**Background**

Rice needs a level field under shallow water. Contractors who prepare flooded paddies want a ride-on laser leveler: a light self-propelled machine whose blade follows the plane of a rotating laser while the driver only steers and sets the speed. Tractors sink too deep and leave ruts. About 60 machines a year are planned.

**Goals**

- Smooth a strip 2.9 m wide in one pass.
- Hold the blade's height within 15 mm of the set plane, and keep it level while the chassis tilts up to 12° either way.
- Reach down to the hard pan, and lift the whole blade at least 500 mm above it for turning.
- Push 2 kN of mud at 1 m/s or more.
- Survive 2.5 kN caught at one end of the blade, and carry 50 kg of clinging mud.
- Let the laser height be set over at least 500 mm.
- Turn at the headland without a dragged wheel ploughing the surface, with light steering effort.
- Work 2.5 hours on one filling of fuel.

**Constraints**

- One driver, 800 N. First step no higher than 500 mm above the pan, good for 1,000 N.
- Dry mass up to 700 kg.
- Length up to 3.2 m. Height up to 2.9 m with the blade fully raised and the receiver set down.
- Wheel track 1,200 mm, to suit the contractors' trailer ramps.
- At least 300 mm of clearance over the pan on the centreline between the axles.
- Mud and water up to the axles; air up to 40 °C.
- The contractors' laser receivers run on 12 V and clamp to a 32 mm tube.
- A stop control within the driver's reach must leave the blade held where it is.

**Design reasoning**

### What the mud asks for

With 606 kg of machine, a driver and 50 kg of mud, the wheels carry about 7.2 kN. I take rolling resistance in mud as 0.3 of that, 2.2 kN. With 2 kN at the blade, the wheels must pull 4.2 kN.

The harder case is 2.5 kN caught at the blade's end, 1.38 m off centre. It twists the hitch with 2.5 × 1.38 = 3.45 kN m.

### Choices that set the layout

| Question | Options | Decision |
|---|---|---|
| Driven wheels | rear two; all four | All four. Even with 70 % of the weight on it, the rear axle alone would need a grip of 4.2/5.0 = 0.8. Four wheels need 0.6. |
| Front axle | pivoting; rigid | Rigid: the gearbox is part of the axle and hangs directly in the frame. A hollow can unload a front wheel, so the differential is self-locking. |
| Blade lift | single arm; parallelogram | Parallelogram. The links swing 55°, and a single arm would turn the cutting angle by as much. |
| Blade roll | a lift cylinder at each end; one lift and a central roll shaft | Central shaft. Height and roll stay separate, each with its own sensor and valve. |
| Receiver mast | on the rolling blade; on the hitch | Hitch. On the blade the mast would stay plumb, but it would swing with every roll correction and need a bracket round the upright. The price is in the check, and it proves too high. |

### From engine to paddles

A 12 kW petrol engine drives a hydrostatic unit by two belts, 100 to 140, so speed is stepless from zero. The rear train is 55/17 × 38/19 × 52/12 × 72/20 = 101:1. At 3,600 r/min the 900 mm wheels turn at 25 r/min, which is 1.2 m/s. With 25 N m at the motor, the pull is 25 × 101/0.45 = 5.6 kN, or about 4.5 kN after 20 % losses.

The front train is 73:1. The ratio between the two trains, 18/13, equals that of the 900 and 650 mm wheels, so the axles don't fight.

The cast cases carry axle bending. The gearbox and rear case therefore have 14 mm floors, and the axle tubes are bolted and pinned to 25 mm bosses.

### Turning without ploughing

The steering generator gives 40 N m, and its 17:85 gears make 200 N m at the sector. A front wheel runs 135 mm outside its kingpin, so a 1 kN obstacle asks for 135 N m. From 25° of sector angle on, a cam pulls at the clutch of the inner rear wheel, which is open at full lock and lets the wheel roll freely.

### Lifting and rolling the blade

**Lift.** A 50/25 cylinder pulls with 1,473 mm² × 10 MPa = 14.7 kN on a lever arm of at least 131 mm. That lifts at least 3.1 kN at the hitch. Blade, hitch, mast and mud weigh about 1.8 kN.

**Roll.** A 32/18 cylinder pulls 5.5 kN on at least 248 mm, which is 1,360 N m. All 50 kg of mud at one end needs 680 N m. Two 32010 tapered bearings about 140 mm apart take the end catch, twist and drag together, at about 27 kN each, of 88 kN static.

**Speed.** Faster is worse here. A regulator passes 1 L/min to the lift, so the blade moves at 52 mm/s. In an assumed 0.15 s of laser reading and valve lag it overshoots by 8 mm.

**Blade.** The 60 × 60 × 3 beam is held 0.79 m from its end: 2.5 kN × 0.79 m over 11.7 cm³ gives 170 MPa. A bolted wear strip cuts 2,740 mm, and a hinged skirt behind it smooths 2,900 mm.

**Links.** In the end catch one lower link takes 2.5 × 1.38/0.254 = 13.6 kN from the twist and 4.4 kN from the drag. Its 19.9 mm pin stands 19 mm out of its support: 18 kN × 19 mm over 774 mm³ is 440 MPa. The pins are therefore hardened 42CrMo4.

### Pieces for sixty machines

At this volume I avoid dedicated press tools and die-casting dies.

| Pieces | Material | Process and what it asks |
|---|---|---|
| Gear cases, covers, knuckles | aluminium A356 | sand cast, 1.5° draft, 3 mm root radii on cases and covers; faces and bores milled |
| Drive shafts, pivot pins | 42CrMo4 | turned and ground; splines and keyways milled |
| Spur gears, sector | 16MnCr5 | hobbed, case-hardened |
| Rails, posts, links, beam | S355, S235 tube | sawn, drilled, welded in a jig |
| Cheeks, hangers, blade plate, trays | S355, S235 plate | laser cut, folded where needed |
| Foot and rail hoops, side tubes | S235 tube | bent |
| Wear strip | wear steel 450 HB | cut, bevelled, countersunk |
| Floor, deck, cowl, console, hood | ASA | thermoformed with draft, then routed |
| Dash pod, switch box | PA12 | powder printed |
| Treads, gratings | PP sheet | cut to shape |
| Tyres | natural rubber | cured onto the rims |
| Kingpin head covers, bearing cartridges, mast collar, slider | aluminium 6061, 6063 | turned; the slider sawn from tube |

Engine, hydrostatic unit, bevel sets, differential, clutches, brake, pump, valves, cylinders, cooler, seat and receiver are bought.

### Oil, cables and stopping

A triple pump feeds steering, lift and roll separately, so one circuit can't starve another. The circuits put about 2.0 kW into the oil. Cooler and tank shed 52 W/K, so the oil runs 38 K above the air.

Hoses and cables lie in combs under the floor. Those to the hitch hang in loops with slack for full lift and roll.

The stop button cuts ignition and valve coils. The valves centre, and counterbalance valves hold both cylinders.

### Building and reaching it

1. Weld the frame, links, hitch and blade.
2. Build the axles on the bench, raise them into the frame and shim the hangers.
3. Fit steering, engine, belts and wheels.
4. Pin on the links, then hang carrier and blade.
5. Add floor, tank, deck, controls, valve box and hand rail.

The hood comes off with four knobs. The valve box's front gives access to valves and regulators, and the wear strip unbolts.

### Check against the brief

| Target | Verdict |
|---|---|
| 2.9 m strip | Met for smoothing, 2,900 mm; the wear strip cuts 2,740 mm |
| Height within 15 mm | Missed on a tilted chassis. The receiver stands up to 2.15 m above the roll axis and leans with the chassis: 2,150 × (1 − cos 12°) = 47 mm. Up to about 3.5° the lean adds only 4 mm to a control band of 10 mm each way; to be tested. The mast must move onto the blade, which the roll control keeps level; its bracket round the upright, clear of the roll cylinder, has still to be worked out |
| Level at 12° tilt | Range met, 15° each way; how closely the blade follows is to be tested |
| Down to pan, 500 mm up | Met: edge 21 mm below pan level; skirt's tail about 555 mm up |
| 2 kN at 1 m/s | 1.2 m/s and 4.5 kN on paper; to be tested in mud |
| 2.5 kN end catch | To be tested. The weak spot is a main rail's rear end: 1.4 kN m of vertical bending, 18 kN × 43 mm = 0.8 kN m sideways and 15 kN of pull. In a 2.5 mm wall they would add up to about 350 MPa if the rail takes them alone, and S355 yields at 355 MPa. That would leave no reserve, so the rails have a 4 mm wall, which brings the sum down to about 255 MPa for 6 kg more |
| 50 kg of mud | Met by both cylinders |
| Laser setting 500 mm | Met, 582 mm |
| Headland turn, steering effort | To be tested, above all at full lock |
| 2.5 hours | 11 L, about 3 hours estimated; to be tested |
| Driver 800 N, step 1,000 N | Strength to be tested; step height met, 438 mm |
| Mass 700 kg | About 606 kg estimated; to be weighed |
| Length, raised height | Met: 2.9 m with the skirt swung up; 2.61 m |
| Track 1,200 mm | Met |
| Clearance 300 mm | Met, about 400 mm under the gearbox; ahead of the front axle the lower steering ball leaves about 345 mm |
| Mud, 40 °C air | Oil near 78 °C; seals and cooling to be tested |
| 12 V, 32 mm tube | Met |
| Stop holds the blade | Holding met by the circuit. Reach isn't shown: the button stands about 0.8 m ahead of the backrest and 0.36 m right of centre. Short drivers must try it; if they can't reach it from the seat, the switch box moves aft |

I accept two more weak spots. With both axles rigid, a hollow of an estimated 30 mm unloads a front wheel. There is also only one speed range, so the machine travels between fields on a trailer.

One point is open; the model that follows doesn't have it yet, and it holds up its release: the mast's new place, because the height goal hangs on it.

design.py (build123d, millimetres) builds the pieces and their assembly, and ends with product, the parts list, where each made piece names the folder of its shop programs. Its other words: bodies: what moves as one, the first standing still; joins: how the copies of a body hold; joints: a tree, each at 0 in the pose drawn; holds_by: the pair that keeps a setting, or hand, or load; stops: copies that meet at the end of a range; loops: pins that close a linkage; couples: gears, screws, belts and cables; followers: pushed along until they touch; rolls: how it runs on the floor; cables: drawn only; order: each copy with the way it comes from, and how far; show: about six seconds of the product at work; along: threaded on before the wire is fixed; digs: goes into the ground; carries: the load of its use; yearly: how many are made in a year; spec: the ratings, loads, sizes and flows of such a product; drives: what moves each axis; tools: tool points with their payload. Part 1 of 7:

FILE: design.py
"""Ride-on laser leveler for paddy fields: a four-wheel-drive transplanter chassis with a 2.9 m blade that lifts and rolls."""
import math
from contextlib import contextmanager

from build123d import *

# x runs to the machine's right, y forward, z up; the origin lies on the ground under the rear axle.

RIGHT, LEFT, FORE, AFT, UP, DOWN = (Vector(v) for v in ((1, 0, 0), (-1, 0, 0), (0, 1, 0), (0, -1, 0), (0, 0, 1), (0, 0, -1)))
SIDES = {1: "right", -1: "left"}
CUT = Mode.SUBTRACT


def sin(degrees):
    return math.sin(math.radians(degrees))


def cos(degrees):
    return math.cos(math.radians(degrees))


def polar(radius, degrees, centre=(0, 0)):
    return centre[0] + radius * cos(degrees), centre[1] + radius * sin(degrees)


def circle_of(diameter, count, first=45, centre=(0, 0)):
    return [polar(diameter / 2, first + 360 * k / count, centre) for k in range(count)]


def mirrored(half):
    return half + [(-x, *rest) for x, *rest in half[::-1]]


def corners_of(x, y):
    return [(x, y), (-x, y), (-x, -y), (x, -y)]


# Wheels
TRACK, WHEELBASE = 1200, 1100
REAR_R, REAR_RIM_R, REAR_RIM, REAR_HEX = 450, 400, (30, 40, 3), 30
FRONT_R, FRONT_RIM_R, FRONT_RIM, FRONT_HEX = 325, 250, (70, 4), 26
SPOKE, SPOKES, SPOKE_ROOT, PADDLES, FRONT_LUGS = (32, 8), 3, 28, 9, 18
SADDLE, SADDLE_ARC, FRONT_DISC, DISC_RIBS = (6, 40), 28, 5, 6

# Gearing
INPUT_STAGE, DIFF_STAGE, FINAL_STAGE, STEERING_STAGE = (2.5, 17, 55), (3, 20, 52), (3, 20, 72), (2.5, 17, 85)  # module, teeth, teeth
SMALL_BEVEL, LARGE_BEVEL = (3, 19, 38), (3, 12, 52)
INPUT_SPAN, DIFF_SPAN, FINAL_SPAN, STEERING_SPAN = (m * (a + b) / 2 for m, a, b in (INPUT_STAGE, DIFF_STAGE, FINAL_STAGE, STEERING_STAGE))
BACKLASH, PRESS, TIGHT, HOUSED = 0.2, 0.01, 0.04, 0.02  # ground seats are k5 for bearings and s6 for hubs; housings are bored N7
SLIDING, LEAD_IN = 0.01, 1  # a cover that closes over its bearings is bored H7
FLOAT_SHIM, END_FLOAT = 1, 0.3  # behind each of those bearings a shim of 0.5 to 1.5 is picked to leave 0.2 to 0.4 of end float
CONE_SHIM = 1  # between two tapered bearings that an end bolt clamps, a shim of 0.5 to 2 is picked to leave them 0 to 0.05 of end play
FINAL_SLOPE = 30
SHAFT_Z, CROSS_Y = REAR_R + FINAL_SPAN * sin(FINAL_SLOPE), FINAL_SPAN * cos(FINAL_SLOPE)
COUNTER_Y = WHEELBASE - DIFF_SPAN
INPUT_Y = COUNTER_Y - INPUT_SPAN
BEARINGS = {6204: (20, 47, 14), 6205: (25, 52, 15), 6207: (35, 72, 17), 6008: (40, 68, 15),
            32005: (25, 47, 15), 30206: (30, 62, 17.25), 32010: (50, 80, 20), 32912: (60, 85, 17)}
TAPERED = {32005: (15, 11.5), 30206: (16, 14), 32010: (20, 15.5), 32912: (17, 14)}  # ISO 355: widths of cone and cup
KEYS = {20: (6, 6, 3.5), 24: (8, 7, 4), 25: (8, 7, 4)}  # DIN 6885 by shaft: width, height, depth in the shaft
SPLINES, SPLINE_TEETH = {20: (16, 4, 5), 30: (26, 6, 8)}, 6  # ISO 14 by outer diameter: inner diameter, tooth width, and the end mill that cuts the gaps
PITCH = {3: 0.5, 4: 0.7, 5: 0.8, 6: 1, 8: 1.25, 10: 1.5, 12: 1.75, 13.157: 1.337, 16: 1.5, 20.955: 1.814, 25: 1.5, 60: 2}
PORT, WIDE_PORT = 13.157, 20.955  # G1/4 and G1/2

# Gear cases
DRAFT, FLOOR, FLANGE, RIM, LID, SPOT_FACE, BOSS, ROOT = 1.5, 14, 12, 18, 12, 10, 25, 3  # the floors of gearbox and rear case carry their axles' bending
JOINT_BOLTS, JOINT_PINS, JOINT_BORE = circle_of(88, 4), circle_of(88, 2, 0), 62  # where axle tubes and cartridges meet the cases
DROP_BOLTS, DROP_PINS, DROP_PAD = circle_of(112, 8, 22.5), circle_of(112, 2, 0), 8  # the final drives' joint, for a reaction of 1650 N m
JOINT_PIN, JOINT_FLANGE, SPIGOT = (12, 24), 10, 8
HEAD_JOINT_BORE = 65  # the kingpin head goes on over the bevel pinion, whose tips are 62.4 across
GEARBOX_HALF, REAR_CASE_HALF = 100, 70
GEARBOX_ROOM, GEARBOX_SKIN = [(0, 0, 93), (-212, 68, 25), (-212, -68, 25)], [(0, 0, 101), (-227, 69, 32), (-227, -69, 32)]
REAR_ROOM, REAR_SKIN = [(0, 0, 91), (141, -66, 25), (141, 66, 25)], [(0, 0, 99), (156, -67, 32), (156, 67, 32)]
FINAL_ROOM, FINAL_SKIN = [(0, 0, 118), (FINAL_SPAN, 0, 72)], [(0, 0, 126), (FINAL_SPAN, 0, 80)]
GEARBOX_PAD, REAR_PAD, TAKE_OFF_BORE, TAKE_OFF_BOLTS = 253, 182, 120, circle_of(142, 4)
PINION_FACE, PINION_BACK, WHEEL_FACE, WHEEL_BACK, PINION_COLLAR = 44, 68, 24, 64, 87  # from the apex of a bevel pair
TAKE_OFF_PAD, TAKE_OFF_COLLAR, MESH_SHIM, COLLAR = GEARBOX_PAD - DIFF_SPAN, WHEEL_BACK + 5, 1, 6
TAIL_CONE, TAIL_THREAD, TAIL_KEY, TAIL_END = 6, 16, 41, 76  # a cartridge's shaft, from the pad
AXLE_SPAN, AXLE_TUBE, HANGER_X, SHIM = 258, (50, 6), 198, 2  # shims of 0.5 to 4 take up what two weldments are out
FINAL_X, FINAL_DEPTH, FINAL_NOSE = REAR_CASE_HALF + BOSS + AXLE_SPAN, 63, 130
HEAD_PAD, HEAD_Z, HEAD_TOP = 82, 478, 570
KINGPIN_X = GEARBOX_HALF + BOSS + AXLE_SPAN + HEAD_PAD
KNUCKLE_HALF, KNUCKLE_NECK, KNUCKLE_NOSE, SWIVEL, SWIVEL_FLANGE = 56, 122, 68, 96, 6
ARM_Z = FRONT_R + KNUCKLE_NECK + SWIVEL_FLANGE
KNUCKLE_RIM = [[polar(101, a) for a in angles] for angles in (range(45, 360, 45), (112, 248), (68, 292))]  # bolts, dowels, jacking threads
HST_BOLTS, HST_INPUT = circle_of(132, 2, 57), (-72, 46)
BRAKE_BOLTS = circle_of(74, 3, 60)
AXLE_BOSS = 144  # spreads an axle's bending over a case's floor or a cover
RELEASE_AT, RELEASE_LEVER, RELEASE_REST, RELEASE_PULL = (120, 0), 45, (195, 135), 30  # from the cross shaft; the inner and the outer lever's angles, and the cable's
RELEASE_EYE = polar(RELEASE_LEVER, RELEASE_REST[1], RELEASE_AT)
SHEATH_POST, POST_SHANK, O_RING_SEAT = polar(60, RELEASE_PULL, RELEASE_EYE), 14, (23.2, 2.8)
ENGINE, ENGINE_FEET, PULLEYS, IDLER = (1620, 580), 85, (100, 140), (990, 532, 50)
PULLEY_X, PULLEY_WIDTH, GROOVES = -228, 35, (10, 25)  # the pulleys' inner faces; ISO 4183 SPA

# Steering
COLUMN_TILT, COLUMN_FOOT, COLUMN_LENGTH = 17, (0, 1470, 495), 940
STEERING_BASE, BASE_PLATE, GENERATOR = 66, 10, 140
PITMAN, STEERING_ARM, STEERING_LOCK, BALL_LIFT = (40, 125), 140, 55, 24

# Frame
RAIL, CROSS, TAB = (60, 40, 2.5), (30, 30, 2), 8
MAIN_RAIL = (*RAIL[:2], 4)
RAIL_X, RAIL_TOP, RAIL_END = 170, 681, 1760
RAIL_Z, CROSS_Z, BEARER_Z = RAIL_TOP - RAIL[0] / 2, RAIL_TOP + 15, RAIL_TOP + 45
SKIN, WALKED, GRATING = 4, 6, 15  # the cowl, floor and deck, the side steps
FLOOR_Z, DECK_Z = BEARER_Z + 15 + WALKED, 960
DECK_TUBE_Z, DECK_TUBES_Y, SIDE_X = DECK_Z - WALKED - 15, (50, 290), 972
STEP_TUBES_Y, FRONT_TUBE_Y, OUTRIGGER_Y, BEARERS_X = (520, 860), 1150, 1355, (260, 620)
MIDDLE_BEARER_X, CENTRE_BEARER_X, DECK_ARMS_X = 440, 90, (330, 540)
TOWER_FOOT, SEAT_POST_Y, SEAT_LEG_Y, COWL_TOP, STRINGER_Z = 555, 565, 830, 1045, DECK_TUBE_Z - 30
SEAT_TUBE_Z = COWL_TOP - SKIN - 15
HANGER_HOLES, TENSIONER_HOLES, HANGER_Z = (-20, 20, 120, 160), (0, 90), 590
LANE_Z, COMB_SCREWS, SIDE_COMB_SCREWS = RAIL_TOP - 14, (-135, 135), (222, 326)  # hoses and cables run under the cross tubes
LANES = {"earth": (-82, 9), "starter": (-60, 9), "plus": (-42, 5), "minus": (-30, 4), "left clutch": (-15, 5), "seat": (0, 4), "right clutch": (15, 5),
         "supply": (35, 7), "dash": (48, 8), "fan": (64, 5), "return": (85, 16), "petrol": (118, 8)}  # x, diameter
SIDE_LANES = {"lift": (242, 13), "roll": (268, 13), "suction": (300, 24)}  # outside the right rail
HOOD_TOP, HOOD_SEAM, HOOD_SKIN = 1030, 1450, 3
CONSOLE_BACK, CONSOLE_BAND, HOOD_FLANK = 1175, (7, 40), [(236, 1600), (200, 1835)]  # the band round the console's foot: how proud, how high
DECK_HALF, MAT_X = 630, (320, 650)
FLOOR_SCREWS_Y, MAT_SCREWS_Y, TREAD_SCREWS, GRATING_X = (580, 940), (1060, 1390), (80, 320, 560), (740, 880)
GRATING_SCREWS = [(x, y) for x in GRATING_X for y in (*STEP_TUBES_Y, FRONT_TUBE_Y)]
PLATFORM_X, PLATFORM_HALF, PLATFORM_BOLTS, SEAT_STUDS, PEDAL = 804, 170, (724, 884), (625, 770), (260, 1090)

# Hand rail
HAND_RAIL_Z, HAND_RAIL_LENGTH, POST_X, PLATFORM_SHEET = 1500, 1950, 935, 3
PLATFORM_Z = DECK_Z - WALKED + PLATFORM_SHEET
RAIL_TUBE, POST_TUBE, HOOP_TUBE = (34, 2), (32, 2), (25, 2)

# Lift and roll
PIVOT_Y, LOWER_Z, LINK_GAP, LINK_LENGTH, DROOP = DECK_TUBES_Y[0], 590, 160, 650, 9
LINK, LINK_X, LINK_END, LEVER, LEVER_LEAN = (50, 30, 3), 127, 24, 150, 18.5
UPPER_LINK, UPPER_END, CROSS_BOSS = (60, 40, 4), 30, 40
HITCH_Y, HITCH_Z = PIVOT_Y - LINK_LENGTH * cos(DROOP), LOWER_Z - LINK_LENGTH * sin(DROOP)
PIN, BUSH, BOSS_HOLE = 19.9, (20, 24, 20), 32
BOSS_SIZE = BOSS_HOLE - 0.2
LIFT_BASE, LIFT_CLOSED, LIFT_STROKE = (490, 870), 370, 140
UPRIGHT, UPRIGHT_Y, UPRIGHT_FOOT, UPRIGHT_TOP = (70, 70, 4), -675, 470, 1004
ROLL_Z, ROLL_REAR, ROLL_LENGTH, ROLL_HOUSING, ROLL_BOSS, ARCH_Y = 420, -720, 176, 94, 72, 24
ROLL_CONES, ROLL_BORE = (10, 150), 50.05  # the cones' backs from the housing's rear face, and the boss's bore
TILT_Y, TILT_TOP, TILT_FOOT, TILT_CLOSED, TILT_STROKE = -731, (115, 770), (345, 388), 368, 150
MAST, MAST_FOOT, MAST_TOP, SLIDER, SLIDER_FOOT, SLIDER_TOP = (50, 3), 900, 1840, (32, 2.5), 1480, 2360
RECEIVER_Z, RECEIVER_OFFSET = 2120, 68

# Blade
CARRIER, CARRIER_Y, CARRIER_Z, CARRIER_LENGTH = (80, 40, 4), -750, 342, 920
BEAM, BEAM_Y, BEAM_Z, BEAM_LENGTH = (60, 60, 3), -795, 290, 2760
EAR_X, EAR_BOLTS = (CARRIER_LENGTH / 2 + TAB + SHIM, 586), [(-692, 370), (-692, 300)]
BLADE_FACE, BLADE_KNEE, BLADE_ATTACK, BLADE_LIP = BEAM_Y + BEAM[0] / 2, 165, 60, 80  # the edge stands at z = 78
END_PLATE, END_PLATE_TOP, END_RAIL = 4, [(-390, 275), (-740, 290)], (40, 20, 2)
WEAR_SCREWS = [300 * k for k in range(-4, 5)]
HINGES_X, HINGE = (-1340, -980, -640, 0, 640, 980, 1340), (-850, 240)
LUG, LUG_GAP, WIDE_GAP = 6, TAB + 1, TAB + 8  # the middle hinge locates the skirt; the others leave 4 each way for the welding
SKIRT_LENGTH, SKIRT_LIFT, SKIRT_SECTION = 2900, 25, [(-852, 212), (-925, 82), (-990, 66)]  # on its stop the tail hangs 15 under the edge; the cut surface lifts it 6 degrees
SCALLOPS, SCALLOP_DEPTH = [(65, 580), (700, 925), (1035, 1290)], 92

# Valve box
BOX, BOX_Y, BOX_WINDOW, BOX_SHEET = (500, 270, 414), 5, (-120, 150, 125), 1.5
BOX_Z, BOX_FLOOR, BOX_STAND = DECK_Z + 6, DECK_Z + 13, 236.4
BOX_MOUNTS = [(s * 205, y) for s in SIDES for y in (0, 110)]
COVER_SCREWS, TANK_SCREWS = [(28, 1096), (58, 1096)], [(-30, 1150), (96, 1150)]
TANK, TANK_Y, TANK_Z = (446, 184, 165), 33, 1115
VALVES_X, SUBPLATE, SUBPLATE_Y = (-100, 100), (80, 64, 56), 6
VALVE_SCREWS = [(-20.25, -15.5), (20.25, -16.25), (20.25, 16.25), (-20.25, 15.5)]  # ISO 4401-03 face
VALVE_PORTS = {"P": (1.25, -10.4), "T": (1.25, 10.4), "A": (-7.55, 0), "B": (9.95, 0)}
BOARD, BOARD_HOLES, CASE, CASE_FEET = (130, 90), corners_of(60, 40), (160, 120, 50), corners_of(90, 40)
BOARD_RADIUS, TERMINAL_Y, TERMINALS = 3, -39, (-48, -31, -12, 13, 33.5, 47.5)  # supply, lift coils, roll coils, dash, roll sensor, receiver


# ---------------------------------------------------------------- sketches

def outline(*corners):
    """A polygon; a corner's third number is its radius."""
    face = Face(Wire.make_polygon([c[:2] for c in corners]))
    for corner in corners:
        if len(corner) > 2 and corner[2]:
            face = face.fillet_2d(corner[2], [face.vertices().sort_by_distance((*corner[:2], 0))[0]])
    return face if face.normal_at().Z > 0 else -face


def oblong(x0, x1, y0, y1, radius=0):
    return outline((x0, y0, radius), (x1, y0, radius), (x1, y1, radius), (x0, y1, radius))


def disc(d, centre=(0, 0)):
    return Face(Wire.make_circle(d / 2, Plane((*centre, 0))))


def band(circles, grow=0):
    """The line of a taut band round circles (x, y, r), listed anticlockwise; a negative r presses from outside."""
    circles = [(Vector(x, y), r + grow) for x, y, r in circles]
    normals = []
    for (a, ra), (b, rb) in zip(circles, circles[1:] + circles[:1]):
        normals.append(math.degrees(math.atan2((b - a).Y, (b - a).X) - math.acos((ra - rb) / (b - a).length)))
    edges = []
    for k, (centre, r) in enumerate(circles):
        come, go, (after, r_after) = normals[k - 1], normals[k], circles[(k + 1) % len(circles)]
        sweep_angle = (go - come) % 360 - (360 if r < 0 else 0)
        arc = [centre + Vector(polar(r, come + sweep_angle * f)) for f in (0, 0.5, 1)]
        edges += [Edge.make_three_point_arc(*arc), Edge.make_line(arc[2], after + Vector(polar(r_after, go)))]
    return Wire(edges)


def wrap(circles, grow=0):
    return Face(band(circles, grow))


def slot(a, b, width):
    return wrap([(*a, width / 2), (*b, width / 2)])


def hexagon(across_flats):
    return outline(*circle_of(across_flats / cos(30), 6, 0))


def folded(points, t, r):
    """The section of sheet t thick, lying left of a line of points and bent with the inside radius r."""
    points = [Vector(p) for p in points]
    ways = [(b - a).normalized() for a, b in zip(points, points[1:])]
    near, far = [], []
    for p, u, v in zip(points, ways[:1] + ways, ways + ways[-1:]):
        turn = u.cross(v).Z
        q = p + UP.cross(u + v) * (t / (1 + u.dot(v)))
        radii = (0, 0) if abs(turn) < 1e-6 else (r + t, r) if turn > 0 else (r, r + t)
        near.append((p.X, p.Y, radii[0]))
        far.append((q.X, q.Y, radii[1]))
    return outline(*near, *far[::-1])


def tooth_outline(module, teeth):
    """Involute teeth of 20 degrees, the first on +x; the fillet that the hob leaves at each root is left out"""
    pitch = module * teeth / 2
    base, tip, root = pitch * cos(20), pitch + module, pitch - 1.25 * module

    def involute(r):
        angle = math.acos(min(base / r, 1))
        return math.degrees(math.tan(angle) - angle)

    def half(r):
        return 90 / teeth - math.degrees(BACKLASH / 2 / pitch) + involute(pitch) - involute(r)

    start, edges = max(base, root), []
    for k in range(teeth):
        mid = 360 * k / teeth
        for s in (-1, 1):
            edges.append(Edge.make_three_point_arc(*[polar(r, mid + s * half(r)) for r in (start, (2 * start + tip) / 3, tip)]))
            if start > root:
                edges.append(Edge.make_line(polar(root, mid + s * half(start)), polar(start, mid + s * half(start))))
        edges.append(Edge.make_three_point_arc(*[polar(tip, mid + s * half(tip)) for s in (-1, 0, 1)]))
        edges.append(Edge.make_three_point_arc(*[polar(root, mid + a) for a in (half(start), 180 / teeth, 360 / teeth - half(start))]))
    face = Face(Wire(edges))
    return face if face.normal_at().Z > 0 else -face


# ---------------------------------------------------------------- features, called inside a BuildPart

ALONG_X, ALONG_Y = Plane.YZ, Plane((0, 0, 0), (1, 0, 0), (0, -1, 0))  # sketch axes y, z and x, z; the second one faces -y


def prism(face, z0, z1, plane=Plane.XY, mode=Mode.ADD, taper=0):
    extrude(plane.offset(z0) * face, z1 - z0, dir=plane.z_dir, taper=taper, mode=mode)


def rounds(d, z0, z1, spots=((0, 0),), plane=Plane.XY, mode=Mode.ADD):
    add([Solid.make_cylinder(d / 2, abs(z1 - z0), Plane(plane.from_local_coords((*spot, min(z0, z1))), plane.x_dir, plane.z_dir)) for spot in spots], mode=mode)


def holes(d, z0, z1, spots=((0, 0),), plane=Plane.XY):
    rounds(d, z0, z1, spots, plane, CUT)


def tapped(d, z0, z1, spots=((0, 0),), plane=Plane.XY):
    """Blind threads from z0 to z1, with the core drilled two pitches further."""
    holes(d, z0, z1, spots, plane)
    holes(core_drill(d), z1, z1 + math.copysign(2 * PITCH[d], z1 - z0), spots, plane)


def bore_for(bearing_number):
    return BEARINGS[bearing_number][1] - HOUSED


def lead_in(d, z0, z1, spots=((0, 0),), plane=Plane.XY):
    """The chamfer at z0 of a bore that runs toward z1."""
    size = LEAD_IN if d > 20 else LEAD_IN / 2
    add([Solid.make_cone(d / 2 + size, d / 2 - size, 2 * size, Plane(plane.from_local_coords((*spot, z0)), plane.x_dir, plane.z_dir * (z1 - z0))) for spot in spots], mode=CUT)


def seats(d, z0, z1, spots=((0, 0),), plane=Plane.XY):
    """Bores for bearings, spigots and dowels, which enter at z0."""
    holes(d, z0, z1, spots, plane)
    lead_in(d, z0, z1, spots, plane)


def thread_relief(d, z):
    spun((d / 2 - 0.75 * PITCH[d], z), (d, z), (d, z + 3), (d / 2 - 0.75 * PITCH[d], z + 3), mode=CUT)


def core_drill(d):
    return round(d - PITCH[d] + 0.001, 1)


def countersunk(d, z, depth, spots, plane=Plane.XY):
    """Clearance holes with a 90 degree seat at z for ISO 10642 screws."""
    holes(d + 1, z - depth, z, spots, plane)
    add([Solid.make_cone(d / 2, 1.12 * d, 0.62 * d, Plane(plane.from_local_coords((*spot, z - 0.62 * d)), plane.x_dir, plane.z_dir)) for spot in spots], mode=CUT)


def spun(*corners, plane=Plane.XY, mode=Mode.ADD):
    """Revolves (r, z) corners about the plane's z."""
    revolve(plane * (ALONG_Y * outline(*corners)), Axis(plane.origin, plane.z_dir), mode=mode)


def turned(start, outside, inside=(), edge=0.5):
    """A stepped round piece along z from start: steps are (diameter, z where it ends). Its outer corners are chamfered."""
    def steps(rows):
        return [(d / 2, z) for (d, end), begin in zip(rows, [start] + [row[1] for row in rows]) for z in (begin, end)]

    skin = steps(outside)
    for k in range(1, len(skin) - 1, 2):  # a step under 0.5 is a short taper, up to the larger diameter
        (r0, z), (r1, _) = skin[k:k + 2]
        if abs(r1 - r0) < 0.5:
            skin[k:k + 2] = [(r0, z - (r0 > r1)), (r1, z + (r1 > r0))]
    ring = [Vector(p) for p in skin + steps(inside or [(0, outside[-1][1])])[::-1]]
    corners = []
    for before, p, after in zip(ring[-1:] + ring, ring, ring[1:] + ring[:1]):
        size = min(edge, (before - p).length / 2.5, (after - p).length / 2.5) * (p.X > 0 and (p - before).get_angle(after - p) > 45 and (p - before).cross(after - p).Z > 0)
        corners += [p + (q - p).normalized() * size for q in (before, after)] if size else [p]
    spun(*[(p.X, p.Y) for p in corners])


def box_section(section):
    """A rolled hollow section, its first size along x."""
    w, h, wall = section
    return Face(oblong(-w / 2, w / 2, -h / 2, h / 2, 2 * wall).outer_wire(), [oblong(wall - w / 2, w / 2 - wall, wall - h / 2, h / 2 - wall, wall).outer_wire()])


def box_tube(section, length, start=0):
    prism(box_section(section), start, start + length)


def pipe(section, z0, z1):
    rounds(section[0], z0, z1)
    holes(section[0] - 2 * section[1], z0, z1)


def bent(points, radius, section):
    """Sweeps a section along straights and bends in the xy plane; the section's x lies in that plane."""
    with BuildLine() as path:
        FilletPolyline(*points, radius=radius)
    heading = (Vector(points[1]) - Vector(points[0])).normalized()
    sweep(Plane(Vector(points[0]), UP.cross(heading), heading) * section, path.wire())


def ring(section):
    return Face(Wire.make_circle(section[0] / 2), [Wire.make_circle(section[0] / 2 - section[1])])


def key_seat(d, z0, z1):
    """A round-ended keyway, P9, on a shaft's +x side."""
    width, _, depth = KEYS[d]
    prism(slot((0, z0 + width / 2), (0, z1 - width / 2), width - 0.02), d / 2 - depth, d, ALONG_X, CUT)


def keyed_bore(d, z0, z1):
    width, height, depth = KEYS[d]
    holes(d, z0, z1)
    prism(oblong(0, d / 2 + height - depth + 0.3, -width / 2, width / 2), z0, z1, mode=CUT)


def spline_gaps(d):
    """The floor's height beside an upright tooth, and how far the cutter runs from the tooth's middle."""
    inner, width, cutter = SPLINES[d]
    return round(inner / 2 * cos(180 / SPLINE_TEETH) - 0.05, 1), (width - 0.05 + cutter) / 2


def splined_end(d, z0, z1):
    """Straight-sided to ISO 14, centred on its flanks; the gaps have two flat floors for the standard's round one"""
    floor, offset = spline_gaps(d)
    for k in range(SPLINE_TEETH):
        for y in both(offset):
            prism(slot((y, z0 - 1), (y, z1 + 1), SPLINES[d][2]), floor, d, ALONG_X.rotated((0, 0, 360 * k / SPLINE_TEETH)), CUT)


def splined_bore(d, z0, z1):
    inner, width, _ = SPLINES[d]
    holes(inner, z0, z1)
    for k in range(SPLINE_TEETH):
        prism(oblong(0, d / 2 + 0.1, -width / 2, width / 2).rotate(Axis.Z, 360 * k / SPLINE_TEETH), z0, z1, mode=CUT)


def hexagon_end(across_flats, z0, z1):
    prism(Face(Wire.make_circle(across_flats), [hexagon(across_flats - 0.1).outer_wire()]), z0, z1, mode=CUT)


def threads(d, z0, z1, spots=((0, 0),), plane=Plane.XY, male=False, pitch=None):
    """The list of a bought part's threads."""
    ends = [[tuple(plane.from_local_coords((*spot, z))) for z in (z0, z1)] for spot in spots]
    return [{"male": male, "d": d, "pitch": pitch or PITCH[d], "from": a, "to": b} for a, b in ends]


def hexagon_head(across_flats, z0, z1):
    r, edge = across_flats / 2, min(across_flats / 16, (z1 - z0) / 4)
    with BuildPart() as head:
        spun((0, z0), (r, z0), (r * 1.16, z0 + edge), (r * 1.16, z1 - edge), (r, z1), (0, z1))
        prism(hexagon(across_flats), z0, z1, mode=Mode.INTERSECT)
    add(head.part)


# ---------------------------------------------------------------- standard parts
# Bolts are grade 8.8. Each screw that has no lock nut goes in with thread lock, which also seals those that reach the oil.

HEXAGONS = {5: (8, 3.5, 4.7), 6: (10, 4, 5.2), 8: (13, 5.3, 6.8), 10: (16, 6.4, 8.4), 12: (18, 7.5, 10.8)}  # across flats, head, nut


def shank(d, length, top=0):
    spun((0, top), (0, -length), (d / 2 - 0.6, -length), (d / 2, 0.6 - length), (d / 2, top))


def bolt(d, length):
    with BuildPart() as part:
        shank(d, length)
        hexagon_head(HEXAGONS[d][0], 0, HEXAGONS[d][1])
    return part.part


def cap_screw(d, length):
    with BuildPart() as part:
        shank(d, length)
        rounds({3: 5.5, 4: 7, 5: 8.5, 6: 10, 8: 13}[d], 0, d)
        prism(hexagon(0.8 * d), d / 2, d, mode=CUT)
    return part.part


def flush_screw(d, length):
    with BuildPart() as part:
        shank(d, length)
        spun((0, 0), (0, -0.62 * d), (d / 2, -0.62 * d), (1.12 * d, 0))
        prism(hexagon(0.625 * d), -0.44 * d, 0, mode=CUT)
    return part.part


def tapping_screw(d, length):
    with BuildPart() as part:
        spun((0, -length), (0.5, -length), (d / 2, 0.8 * d - length), (d / 2, 0), (0.95 * d, 0), (0.95 * d, 0.45 * d), (0.63 * d, 0.83 * d), (0, 0.83 * d))
        prism(oblong(-d / 2, d / 2, -0.5, 0.5), 0.4 * d, d, mode=CUT)
        prism(oblong(-0.5, 0.5, -d / 2, d / 2), 0.4 * d, d, mode=CUT)
    return part.part


def nut(d, insert=True):
    across, _, height = HEXAGONS[d]
    with BuildPart() as part:
        hexagon_head(across, 0, height)
        if insert:
            spun((0, height), (0.47 * across, height), (0.4 * across, height + 0.3 * d), (0, height + 0.3 * d))
        holes(d, 0, 2 * d)
    return part.part


def washer(bore, outside, thickness):
    with BuildPart() as part:
        rounds(outside, 0, thickness)
        holes(bore, 0, thickness)
    return part.part


def bearing_ring(number, outer):
    """Balls and cage are drawn as part of the outer ring, which a ridge on the inner one guides"""
    d, big, width = BEARINGS[number]
    ring_wall, row = 0.32 * (big - d), (0.4 * width, 0.6 * width)
    land, track = d + ring_wall, d + ring_wall + 1.4
    with BuildPart() as part:
        if outer:
            turned(0, [(big, width)], [(big - ring_wall, 0.4), (land + 0.4, row[0] - 0.02), (track + 0.04, row[1] + 0.02), (land + 0.4, width - 0.4), (big - ring_wall, width)], 0.3)
        else:
            turned(0, [(land, row[0]), (track, row[1]), (land, width)], [(d, width)], 0.2)
    return part.part


def tapered_ring(number, outer):
    """The cone's back is z = 0. Rollers and cage are drawn as part of the cone"""
    (d, big, width), (cone, cup) = BEARINGS[number], TAPERED[number]
    r, rim, wall, mouth = d / 2, big / 2, (big - d) / 2, width - cup

    def race(z, play=0):
        return rim - 0.14 * wall - (z - mouth) * math.tan(math.radians(14)) - play, z

    with BuildPart() as part:
        if outer:
            spun(race(mouth), (rim, mouth), (rim, width - 0.6), (rim - 0.6, width), race(width))
        else:
            spun((r, 0.6), (r + 0.6, 0), (r + wall / 2, 0), (r + wall / 2, 2), race(mouth + 0.5, 0.01), race(width - 2, 0.01), (r + 0.3 * wall, width - 2), (r + 0.3 * wall, cone), (r, cone))
    return part.part


def shaft_nut(d, outside, width):
    with BuildPart() as part:
        turned(0, [(outside - 5, 1.5), (outside, width)], [(d, width)])
        for k in range(4):
            prism(oblong(outside / 2 - 2.5, outside, -2.5, 2.5).rotate(Axis.Z, 90 * k), 1.5, width, mode=CUT)
    return part.part


def end_cap(d, width):
    with BuildPart() as part:
        turned(0, [(d, width)], [(d - 5, width - 2), (0, width)])
    return part.part


def shaft_seal(d, outside, width):
    lip = min(3, (outside - d) / 4)
    with BuildPart() as part:
        spun((outside / 2, 0), (outside / 2, width), (d / 2, width), (d / 2, width - 1), (d / 2 + 1, width - 2), (d / 2, 2), (d / 2 + 1.5, 0.5),
             (d / 2 + lip, 1), (d / 2 + lip, width - 2), (outside / 2 - 2, width - 2), (outside / 2 - 2, 0))
    return part.part


def tube_plug(tube, head, height):
    """Its ribs are squeezed into the tube."""
    bore = tube[0] - 2 * tube[1]
    with BuildPart() as part:
        turned(-14, [(bore + 1, 0), (head, height)], [(bore - 6, 0), (0, height)], 1)
    return part.part


def grommet(hole, bore, panel):
    """The panel's face is z = 0."""
    with BuildPart() as part:
        turned(-panel - 2, [(hole + 3, -panel), (hole, 0), (hole + 6, 2)], [(bore, 2)])
    return part.part


def parallel_key(d, length):
    """Lies along z on a shaft of that diameter, its foot at x = 0."""
    width, height, _ = KEYS[d]
    with BuildPart() as part:
        prism(slot((0, width / 2), (0, length - width / 2), width), 0, height, ALONG_X)
    return part.part


def make_bolt_m6x20():
    return bolt(6, 20)


def make_bolt_m8x12():
    return bolt(8, 12)


def make_bolt_m8x16():
    return bolt(8, 16)


def make_bolt_m8x20():
    return bolt(8, 20)


def make_bolt_m8x35():
    return bolt(8, 35)


def make_bolt_m8x45():
    return bolt(8, 45)


def make_bolt_m8x60():
    return bolt(8, 60)


def make_bolt_m10x20():
    return bolt(10, 20)


def make_bolt_m10x25():
    return bolt(10, 25)


def make_bolt_m10x30():
    return bolt(10, 30)


def make_bolt_m10x35():
    return bolt(10, 35)


def make_bolt_m10x70():
    return bolt(10, 70)


def make_bolt_m12x25():
    return bolt(12, 25)


def make_bolt_m12x35():
    return bolt(12, 35)


def make_bolt_m12x45():
    return bolt(12, 45)


def make_cap_screw_m3x6():
    return cap_screw(3, 6)


def make_cap_screw_m4x12():
    return cap_screw(4, 12)


def make_cap_screw_m5x20():
    return cap_screw(5, 20)


def make_cap_screw_m5x130():
    return cap_screw(5, 130)


def make_cap_screw_m8x12():
    return cap_screw(8, 12)


def make_cap_screw_m8x16():
    return cap_screw(8, 16)


def make_flush_screw_m8x25():
    return flush_screw(8, 25)


def make_tapping_screw():
    return tapping_screw(4.8, 19)


def make_long_tapping_screw():
    return tapping_screw(4.8, 25)


def make_flange_screw_m6x16():
    with BuildPart() as part:
        shank(6, 16)
        spun((0, 0), (6.8, 0), (6.8, 1.2), (5, 1.2), (3.5, 3.3, 2), (0, 3.3))
        prism(hexagon(4), 1, 3.3, mode=CUT)
    return part.part


def make_knob_screw_m6x16():
    with BuildPart() as part:
        shank(6, 16)
        spun((0, 0), (9, 0), (9, 1.6), (7, 1.6), (7, 10), (16, 12), (16, 21, 3), (0, 21))
        holes(12, 8, 21, circle_of(38, 6))
    return part.part


def make_clinch_nut_m6():
    with BuildPart() as part:
        rounds(11, 0, 4)
        rounds(CLINCH_HOLE, -0.9, 0)
        holes(6, -0.9, 4)
    return part.part


def make_lock_nut_m5():
    return nut(5)


def make_lock_nut_m8():
    return nut(8)


def make_lock_nut_m10():
    return nut(10)


def make_lock_nut_m12():
    return nut(12)


def make_nut_m12():
    return nut(12, insert=False)


def make_pin_washer():
    return washer(21, 37, 3)


def make_end_washer_m12():
    return washer(13, 42, 4)


def make_end_washer_m8():
    return washer(8.4, 30, 3)


def make_pivot_bush():
    return washer(*BUSH)


def make_bearing_6204_inner():
    return bearing_ring(6204, outer=False)


def make_bearing_6204_outer():
    return bearing_ring(6204, outer=True)


def make_bearing_6205_inner():
    return bearing_ring(6205, outer=False)


def make_bearing_6205_outer():
    return bearing_ring(6205, outer=True)


def make_bearing_6207_inner():
    return bearing_ring(6207, outer=False)


def make_bearing_6207_outer():
    return bearing_ring(6207, outer=True)


def make_bearing_6008_inner():
    return bearing_ring(6008, outer=False)


def make_bearing_6008_outer():
    return bearing_ring(6008, outer=True)


def make_bearing_32005_inner():
    return tapered_ring(32005, outer=False)


def make_bearing_32005_outer():
    return tapered_ring(32005, outer=True)


def make_bearing_30206_inner():
    return tapered_ring(30206, outer=False)


def make_bearing_30206_outer():
    return tapered_ring(30206, outer=True)


def make_bearing_32010_inner():
    return tapered_ring(32010, outer=False)


def make_bearing_32010_outer():
    return tapered_ring(32010, outer=True)


def make_bearing_32912_inner():
    return tapered_ring(32912, outer=False)


def make_bearing_32912_outer():
    return tapered_ring(32912, outer=True)


def make_shaft_nut_m25():
    return shaft_nut(25, 38, 9)


def make_shaft_nut_m60():
    return shaft_nut(60, 80, 11)


def make_mesh_shim():
    return washer(25.1, 35, MESH_SHIM)


def make_cone_shim_25():
    """No wider than the collar, so that it clears the bearing's cage"""
    return washer(25.1, 32, CONE_SHIM)


def make_cone_shim_30():
    """No wider than the stub axle's spacer"""
    return washer(30.1, 38, CONE_SHIM)


def make_float_shim_47():
    return washer(37, 46.8, FLOAT_SHIM)


def make_float_shim_68():
    return washer(55, 67.8, FLOAT_SHIM)


def make_grease_seal():
    return shaft_seal(32, 42, 4)


def make_grease_nipple():
    with BuildPart() as part:
        turned(-5.5, [(6, 0), (4.5, 6), (6.5, 10)], edge=1)
        hexagon_head(7, 0, 3)
        holes(2, -5.5, 10)
    return part.part


def make_spindle_o_ring():
    with BuildPart() as part:
        Torus(11, 1)
    return part.part


def make_swivel_seal():
    return shaft_seal(70, 85, 8)


def make_head_cap():
    return end_cap(47, 7)


def make_shaft_seal():
    return shaft_seal(20, 47, 7)


def make_front_mud_seal():
    return shaft_seal(40, 62, 8)


def make_rear_mud_seal():
    return shaft_seal(45, 72, 8)


def make_key_6x18():
    return parallel_key(20, 18)


def make_key_6x20():
    return parallel_key(20, 20)


def make_key_6x25():
    return parallel_key(20, 25)


def make_key_6x32():
    return parallel_key(20, 32)


def make_key_8x25():
    return parallel_key(25, 25)


def make_key_8x36():
    return parallel_key(25, 36)


def make_dowel():
    with BuildPart() as part:
        turned(0, [(8, 20)], edge=0.8)
    return part.part


def make_spring_pin():
    with BuildPart() as part:
        turned(-16, [(5, 16)], [(3, 16)], 0.4)
    return part.part


def make_joint_pin():
    with BuildPart() as part:
        turned(0, [JOINT_PIN], [(7, JOINT_PIN[1])], 0.7)
    return part.part


def make_set_screw():
    with BuildPart() as part:
        shank(8, 10)
        prism(hexagon(4), -3.9, 0, mode=CUT)
    return part.part


def make_oil_plug():
    with BuildPart() as part:
        turned(-10, [(16, 0)])
        prism(hexagon(8), -5, 0, mode=CUT)
    return part.part


def make_breather_plug():
    with BuildPart() as part:
        turned(-10, [(16, 3), (12, 11), (20, 20)])
        hexagon_head(17, 3, 9)
        holes(6, -10, 14)
        holes(3, -10, 10, [(0, 13)], ALONG_X)
    return part.part


def make_hose_adaptor():
    with BuildPart() as part:
        turned(-9, [(PORT, 0), (15, 20)])
        hexagon_head(19, 0, 7)
        holes(7, -9, 20)
    return part.part


ELBOW, WIDE_ELBOW = (26, 16), (45, 22)  # reach and height of the spout


def make_hose_elbow():
    with BuildPart() as part:
        turned(-9, [(PORT, 0), (17, 25)])
        hexagon_head(19, 0, 6)
        rounds(15, 0, ELBOW[0], [(0, ELBOW[1])], ALONG_X)
        holes(7, -9, 20)
        holes(6, 0, ELBOW[0], [(0, ELBOW[1])], ALONG_X)
    return part.part


def make_suction_elbow():
    with BuildPart() as part:
        turned(-12, [(WIDE_PORT, 0), (25, 35)])
        hexagon_head(27, 0, 8)
        rounds(17, 0, WIDE_ELBOW[0], [(0, WIDE_ELBOW[1])], ALONG_X)
        holes(15, -12, 30)
        holes(14, 0, WIDE_ELBOW[0], [(0, WIDE_ELBOW[1])], ALONG_X)
    return part.part


# ---------------------------------------------------------------- gear cases
# A case has its joint face at z = 0 and its floor above; a cover has its joint face at z = 0 and its bosses above.
# Joint faces and axle flanges get anaerobic flange sealant. Each axle holds one bath of oil, with a breather on its case.

def rim_spots(skin, count):
    """Bolts, two dowels and two jacking threads round a case's flange, alike on both sides of its long axis."""
    line = band(skin, 8)
    start = line.param_at_point(line.intersect(Axis((0, 0, 0), (1, 0, 0))).sort_by(Axis.X)[-1])
    spots = [line.position_at((start + k / count) % 1) for k in [*range(count), 1.5, count - 1.5, 2.3, count - 2.3]]
    spots = [(round(p.X, 1), round(p.Y, 1)) for p in spots]
    return spots[:count], spots[count:-2], spots[-2:]


GEARBOX_RIM, REAR_CASE_RIM, FINAL_RIM = rim_spots(GEARBOX_SKIN, 10), rim_spots(REAR_SKIN, 8), rim_spots(FINAL_SKIN, 8)


def drafted(face, height, radius, z=0):
    """A body with the foundry's draft and a rounded top edge."""
    with BuildPart() as part:
        prism(face, z, z + height, taper=DRAFT)
        if radius:
            fillet(part.edges().group_by(Axis.Z)[-1], radius)
    return part.part


def root_fillet(part, z):
    """Round what stands on the face at z."""
    fillet(part.faces().filter_by(Axis.Z).filter_by_position(Axis.Z, z - 0.1, z + 0.1)[0].inner_wires()[0].edges(), ROOT)


def cast_boss(face, z0, z1):
    with BuildPart() as part:
        prism(Face(face.outer_wire().offset_2d(ROOT + 1)), z0 - 1, z0)
        prism(face, z0, z1, taper=DRAFT)
        root_fillet(part, z0)
    return part.part


def cast_case(room, skin, depth, floor=FLOOR, bosses=()):
    with BuildPart() as part:
        add(drafted(wrap(skin), depth + floor, 10))
        add(drafted(wrap(skin, RIM), FLANGE, 2))
        root_fillet(part, FLANGE)
        add([cast_boss(face, depth + floor, depth + BOSS) for face in bosses])
        add(drafted(wrap(room), depth, 4), mode=CUT)
    return part.part


def cast_cover(face, bosses):
    with BuildPart() as part:
        add(drafted(face, LID, 1))
        add([cast_boss(plan, LID, top) for plan, top in bosses])
    return part.part


def case_rim(bolts, dowels, _):
    holes(8, 0, FLANGE, bolts)
    seats(8, 0, FLANGE, dowels)


def cover_rim(bolts, dowels, jacks):
    holes(9, 0, LID, bolts)
    holes(22, SPOT_FACE, LID + ROOT, bolts)
    seats(8.05, 0, LID, dowels)
    holes(8, 0, LID, jacks)


def tube_joint(face, depth, bore=JOINT_BORE):
    """For an axle tube's flange: a spigot centres it, and two pins take its torque beside the bolts."""
    seats(bore, 0, -depth, plane=face)
    tapped(10, 0, -18, JOINT_BOLTS, face)
    holes(JOINT_PIN[0], 0, JOINT_FLANGE - JOINT_PIN[1] - 1, JOINT_PINS, face)


def sliding_seat(number, spot):
    seats(BEARINGS[number][1] + SLIDING, 0, BEARINGS[number][2] + FLOAT_SHIM + END_FLOAT, [spot])


def axle_mouth(z):
    """In a boss that starts at z: the seat of a 6008 bearing, and the joint of an axle tube."""
    if z:
        seats(bore_for(6008), z, z + BEARINGS[6008][2])
    else:
        sliding_seat(6008, (0, 0))
    tube_joint(Plane.XY.offset(z + BOSS), BOSS)


def cartridge_mouth(x, z, bore, bolts):
    pad = Plane((x, 0, z), (0, 1, 0), (math.copysign(1, x), 0, 0))
    holes(bore + 46, 0, 10, plane=pad)
    seats(bore, 0, -25, plane=pad)
    holes(8, -25, 0, bolts, pad)


def plug_seat(x, y, z):
    """An M16 x 1.5 hole in the wall at y."""
    wall = Plane((x, y, z), (1, 0, 0), (0, math.copysign(1, y), 0))
    holes(16, -20, 2, plane=wall)


GEARBOX_PLUGS, LEVEL_PLUG = [(-110, s * 100, 60) for s in SIDES], (-190, 8)  # filled to the shafts, the oil runs through the tubes to heads and knuckles
REAR_PLUGS = [(90, s * 98, REAR_CASE_HALF) for s in SIDES]
FINAL_PLUGS, KNUCKLE_PLUG = [polar(100, a) for a in (100, 260)], (-62, 0)  # drains, and the final drive's level plug, which fills the rear axle to its shafts


def gearbox_case_casting():
    return cast_case(GEARBOX_ROOM, GEARBOX_SKIN, 2 * GEARBOX_HALF, bosses=[wrap([(0, 0, AXLE_BOSS / 2), (-DIFF_SPAN, 0, 47)])])


def make_gearbox_case():
    depth, counter = 2 * GEARBOX_HALF, (-DIFF_SPAN, 0)
    with BuildPart() as part:
        add(gearbox_case_casting())
        case_rim(*GEARBOX_RIM)
        axle_mouth(depth)
        seats(bore_for(6204), depth, depth + BEARINGS[6204][2], [counter])
        holes(41, depth, depth + BOSS, [counter])
        tapped(8, depth + BOSS, depth + BOSS - 13, [(x - DIFF_SPAN, y) for x, y in BRAKE_BOLTS])
        cartridge_mouth(-GEARBOX_PAD, GEARBOX_HALF, TAKE_OFF_BORE, TAKE_OFF_BOLTS)
        for plug in GEARBOX_PLUGS:
            plug_seat(*plug)
        holes(16, depth, depth + FLOOR, [LEVEL_PLUG])
    return part.part


HST_AT = (INPUT_Y - WHEELBASE, 0)
HST_SEAT_BOLTS = [(HST_AT[0] + x, -y) for x, y in HST_BOLTS]


def gearbox_cover_casting():
    return cast_cover(wrap(GEARBOX_SKIN, RIM), [(wrap([(0, 0, 56), (*HST_SEAT_BOLTS[1], 15), (*HST_AT, 50), (*HST_SEAT_BOLTS[0], 15)]), BOSS)])


def make_gearbox_cover():
    with BuildPart() as part:
        add(gearbox_cover_casting())
        cover_rim(*GEARBOX_RIM)
        axle_mouth(0)
        sliding_seat(6204, (-DIFF_SPAN, 0))
        holes(41, 0, 17, [(-DIFF_SPAN, 0)])
        seats(JOINT_BORE, BOSS, 0, [HST_AT])
        tapped(10, BOSS, BOSS - 18.5, HST_SEAT_BOLTS)
    return part.part


def rear_boss(s):
    """Round the axle tube's joint, the release spindle and its sheath post; s is -1 on the cover, which is sketched upside down."""
    return wrap([(0, 0, AXLE_BOSS / 2), (*RELEASE_AT, 26), (SHEATH_POST[0], s * SHEATH_POST[1], 16)][::s])


def release_spots(s):
    return [RELEASE_AT, (SHEATH_POST[0], s * SHEATH_POST[1])]


def release_bores(z, s):
    """The spindle's O-ring lies in the mouth of its bore, under the lever's washers."""
    (spindle, post), face, (d, depth) = release_spots(s), z + BOSS, O_RING_SEAT
    holes(20, z, face, [spindle])
    seats(d, face, face - depth, [spindle])
    seats(POST_SHANK, face, z, [post])


def rear_case_casting():
    return cast_case(REAR_ROOM, REAR_SKIN, 2 * REAR_CASE_HALF, bosses=[rear_boss(1)])


def make_rear_case():
    with BuildPart() as part:
        add(rear_case_casting())
        case_rim(*REAR_CASE_RIM)
        axle_mouth(2 * REAR_CASE_HALF)
        release_bores(2 * REAR_CASE_HALF, 1)
        cartridge_mouth(REAR_PAD, REAR_CASE_HALF, JOINT_BORE, JOINT_BOLTS)
        for plug in REAR_PLUGS:
            plug_seat(*plug)
    return part.part


def rear_cover_casting():
    return cast_cover(wrap(REAR_SKIN, RIM), [(rear_boss(-1), BOSS)])


def make_rear_cover():
    with BuildPart() as part:
        add(rear_cover_casting())
        cover_rim(*REAR_CASE_RIM)
        axle_mouth(0)
        release_bores(0, -1)
    return part.part


FINAL_BOLTS, FINAL_PINS = ([(FINAL_SPAN + x, y) for x, y in spots] for spots in (DROP_BOLTS, DROP_PINS))


def final_case_casting():
    """A pad inside the floor gives the flange's bolts two diameters of thread."""
    with BuildPart() as part:
        add(cast_case(FINAL_ROOM, FINAL_SKIN, FINAL_DEPTH - FLANGE, FLANGE))
        add(cast_boss(disc(148), 0, DROP_PAD).moved(Location((FINAL_SPAN, 0, FINAL_DEPTH - FLANGE), (180, 0, 0))))
    return part.part


def make_final_case():
    with BuildPart() as part:
        add(final_case_casting())
        case_rim(*FINAL_RIM)
        seats(JOINT_BORE, FINAL_DEPTH, 0, [(FINAL_SPAN, 0)])
        holes(10, 0, FINAL_DEPTH, FINAL_BOLTS)
        holes(JOINT_PIN[0], FINAL_DEPTH, FINAL_DEPTH + JOINT_FLANGE - JOINT_PIN[1] - 1, FINAL_PINS)
        holes(16, 0, FINAL_DEPTH, FINAL_PLUGS)
    return part.part


def final_cover_casting():
    """The wheel's nose stands on one boss with the pinion's bearing."""
    with BuildPart() as part:
        add(cast_cover(wrap(FINAL_SKIN, RIM), [(wrap([(0, 0, AXLE_BOSS / 2), (FINAL_SPAN, 0, 33)]), BOSS)]))
        add(cast_boss(disc(96), BOSS, FINAL_NOSE))
    return part.part


def make_final_cover():
    big, width = bore_for(6207), BEARINGS[6207][2]
    with BuildPart() as part:
        add(final_cover_casting())
        cover_rim(*FINAL_RIM)
        seats(big, 0, width)
        holes(64, 0, FINAL_NOSE)
        seats(big, FINAL_NOSE, FINAL_NOSE - 14 - width)
        sliding_seat(6204, (FINAL_SPAN, 0))
        holes(41, 0, 17, [(FINAL_SPAN, 0)])
    return part.part


HEAD, HEAD_BORE, HEAD_LID_BOLTS, KINGPIN_BOLTS = 160, 130, circle_of(144, 4), circle_of(84, 4)
HEAD_MOUTH = Plane((HEAD_PAD, 0, HEAD_TOP - SHAFT_Z), (0, 1, 0), (1, 0, 0))


def kingpin_head_casting():
    with BuildPart() as part:
        add(drafted(wrap([(0, 0, HEAD / 2), (71, -45, 15), (71, 45, 15)]), HEAD_TOP - HEAD_Z, 3))
        add(drafted(disc(HEAD_BORE - 4), HEAD_TOP - HEAD_Z - 8, 3), mode=CUT)
    return part.part


def make_kingpin_head():
    with BuildPart() as part:
        add(kingpin_head_casting())
        prism(oblong(-80, 80, -100, 100), 0, 10, HEAD_MOUTH, CUT)
        tube_joint(HEAD_MOUTH, 35, HEAD_JOINT_BORE)
        seats(HEAD_BORE, 0, 4)
        tapped(6, 0, 14, HEAD_LID_BOLTS)
        seats(50, HEAD_TOP - HEAD_Z, 0)
        holes(9, 70, HEAD_TOP - HEAD_Z, KINGPIN_BOLTS)
    return part.part


KNUCKLE_TOP = Plane((KNUCKLE_NECK, 0, KNUCKLE_HALF), (0, 1, 0), (1, 0, 0))
ARM_SCREWS = corners_of(43, 43)

def knuckle_casting():
    with BuildPart() as part:
        add(drafted(disc(188), 2 * KNUCKLE_HALF, 10))
        add(drafted(disc(222), FLANGE, 2))
        add(drafted(oblong(50, KNUCKLE_NECK + 4, -59, 59, 8), 2 * KNUCKLE_HALF, 0))
        add(drafted(disc(172), 2 * KNUCKLE_HALF - 7, 4), mode=CUT)
    return part.part


def make_knuckle():
    with BuildPart() as part:
        add(knuckle_casting())
        case_rim(*KNUCKLE_RIM)
        prism(oblong(-60, 60, -60, 60), 0, 10, KNUCKLE_TOP, CUT)
        seats(SWIVEL, 0, -58, plane=KNUCKLE_TOP)
        tapped(8, 0, -22, ARM_SCREWS, KNUCKLE_TOP)
        holes(16, 0, 2 * KNUCKLE_HALF, [KNUCKLE_PLUG])
    return part.part


def knuckle_cover_casting():
    return cast_cover(disc(222), [(disc(84), KNUCKLE_NOSE)])


def make_knuckle_cover():
    big, width = bore_for(30206), BEARINGS[30206][2]
    with BuildPart() as part:
        add(knuckle_cover_casting())
        cover_rim(*KNUCKLE_RIM)
        seats(big, 0, width)
        holes(55, 0, KNUCKLE_NOSE)
        seats(big, KNUCKLE_NOSE, KNUCKLE_NOSE - 12 - width)
    return part.part


TOP_CONE, HEAD_DOME = WHEEL_BACK + COLLAR + CONE_SHIM + BEARINGS[32005][2], 51  # the upright shaft's upper bearing, from the apex; the cover's height
GREASE_Z, DOME = 39, 66


def make_head_cover():
    """Its bearing stands above the oil and is packed with lithium grease; fresh grease from the nipple passes the rollers and leaves under the seal's lip."""
    with BuildPart() as part:
        turned(-3, [(HEAD_BORE - 0.05, 0), (HEAD, 8), (DOME, HEAD_DOME)], [(42, SHAFT_Z + TOP_CONE - BEARINGS[32005][2] - HEAD_TOP), (bore_for(32005), HEAD_DOME)])
        holes(6.6, 0, 8, HEAD_LID_BOLTS)
        holes(6, 0, DOME, [(0, GREASE_Z)], ALONG_X)
    return part.part


# The knuckle swivels on two 32912, back to back and preloaded by the nut that keeps it on: 26 kN on each at rated pull, of 75 kN static.
UPPER_CONE, LOWER_CONE, KINGPIN_END = -22, -62, -73  # from the top of the kingpin's flange


def make_kingpin():
    foot_cup = FRONT_R + PINION_COLLAR + BEARINGS[32005][2] - HEAD_Z
    with BuildPart() as part:
        turned(KINGPIN_END, [(60, LOWER_CONE), (60 + PRESS, UPPER_CONE), (70, -12), (100, 0), (49.95, 4)], [(bore_for(32005), foot_cup), (41, 4)])
        thread_relief(60, LOWER_CONE - 1)
        holes(8, -12, 0, KINGPIN_BOLTS)
    return part.part


def make_swivel_housing():
    """Holds both cups and the mud seal, so that the swivel is set on the bench; z as on the kingpin."""
    seat, width, top = bore_for(32912), BEARINGS[32912][2], ARM_Z - HEAD_Z
    with BuildPart() as part:
        turned(LOWER_CONE + 2, [(SWIVEL - 0.05, top - SWIVEL_FLANGE), (142, top), (SWIVEL, -13)], [(seat, LOWER_CONE + width), (78, UPPER_CONE - width), (seat, -13)])
        holes(9, top - SWIVEL_FLANGE, top, ARM_SCREWS)
    return part.part


def cartridge(bore, bolts, nose):
    """Two 32005 back to back, their nut and a seal, for one end of the propeller shaft; z = 0 is the case's pad."""
    seat, width, end = bore_for(32005), BEARINGS[32005][2], TAIL_THREAD + 9
    spigot = [(bore - 0.05, 0)] if bore == JOINT_BORE else [(JOINT_BORE, -12), (bore - 0.05, 0)]
    with BuildPart() as part:
        turned(-nose, [*spigot, (bore + 44, 10), (JOINT_BORE, end)], [(seat, width - nose), (41, TAIL_CONE - width), (seat, end)])
        holes(9, 0, 10, bolts)
    return part.part


def make_take_off_cartridge():
    return cartridge(TAKE_OFF_BORE, TAKE_OFF_BOLTS, TAKE_OFF_PAD - TAKE_OFF_COLLAR)


def make_pinion_cartridge():
    return cartridge(JOINT_BORE, JOINT_BOLTS, REAR_PAD - PINION_COLLAR)


def tube_flange(d, bolts, pins, bore=JOINT_BORE, bearing_seat=True):
    """Face, spigot, bearing seat and holes are cut once the housing is welded, so that its two ends run in line."""
    inside = [(44, SPIGOT - BEARINGS[6205][2]), (bore_for(6205), SPIGOT)] if bearing_seat else [(44, SPIGOT)]
    with BuildPart() as part:
        turned(-34, [(JOINT_BORE, -JOINT_FLANGE), (d, 0), (bore - 0.05, SPIGOT)], [(AXLE_TUBE[0] + 0.2, -22), *inside])
        holes(11, -JOINT_FLANGE, 0, bolts)
        holes(JOINT_PIN[0], -JOINT_FLANGE, 0, pins)
    return part.part


def make_axle_flange():
    return tube_flange(106, JOINT_BOLTS, JOINT_PINS, bearing_seat=False)


def make_head_flange():
    return tube_flange(106, JOINT_BOLTS, JOINT_PINS, HEAD_JOINT_BORE)


def make_final_flange():
    return tube_flange(134, DROP_BOLTS, DROP_PINS)


def make_axle_tube():
    with BuildPart() as part:
        pipe(AXLE_TUBE, 22, AXLE_SPAN - 22)
    return part.part


def make_axle_hanger():
    """Four M12 on unpainted faces grip 2200 N m."""
    spots = [(y, HANGER_Z - SHAFT_Z) for y in HANGER_HOLES]
    with BuildPart() as part:
        prism(wrap([(0, 0, 38), (*spots[-1], 19), (*spots[0], 19)]), 0, TAB)
        holes(AXLE_TUBE[0] + 0.4, 0, TAB)
        holes(13, 0, TAB, spots)
    return part.part


def shim(spots):
    with BuildPart() as part:
        prism(slot(spots[0], spots[-1], 34), 0, SHIM)
        holes(13, 0, SHIM, spots)
    return part.part


def make_hanger_shim():
    return shim([(y, 0) for y in HANGER_HOLES])
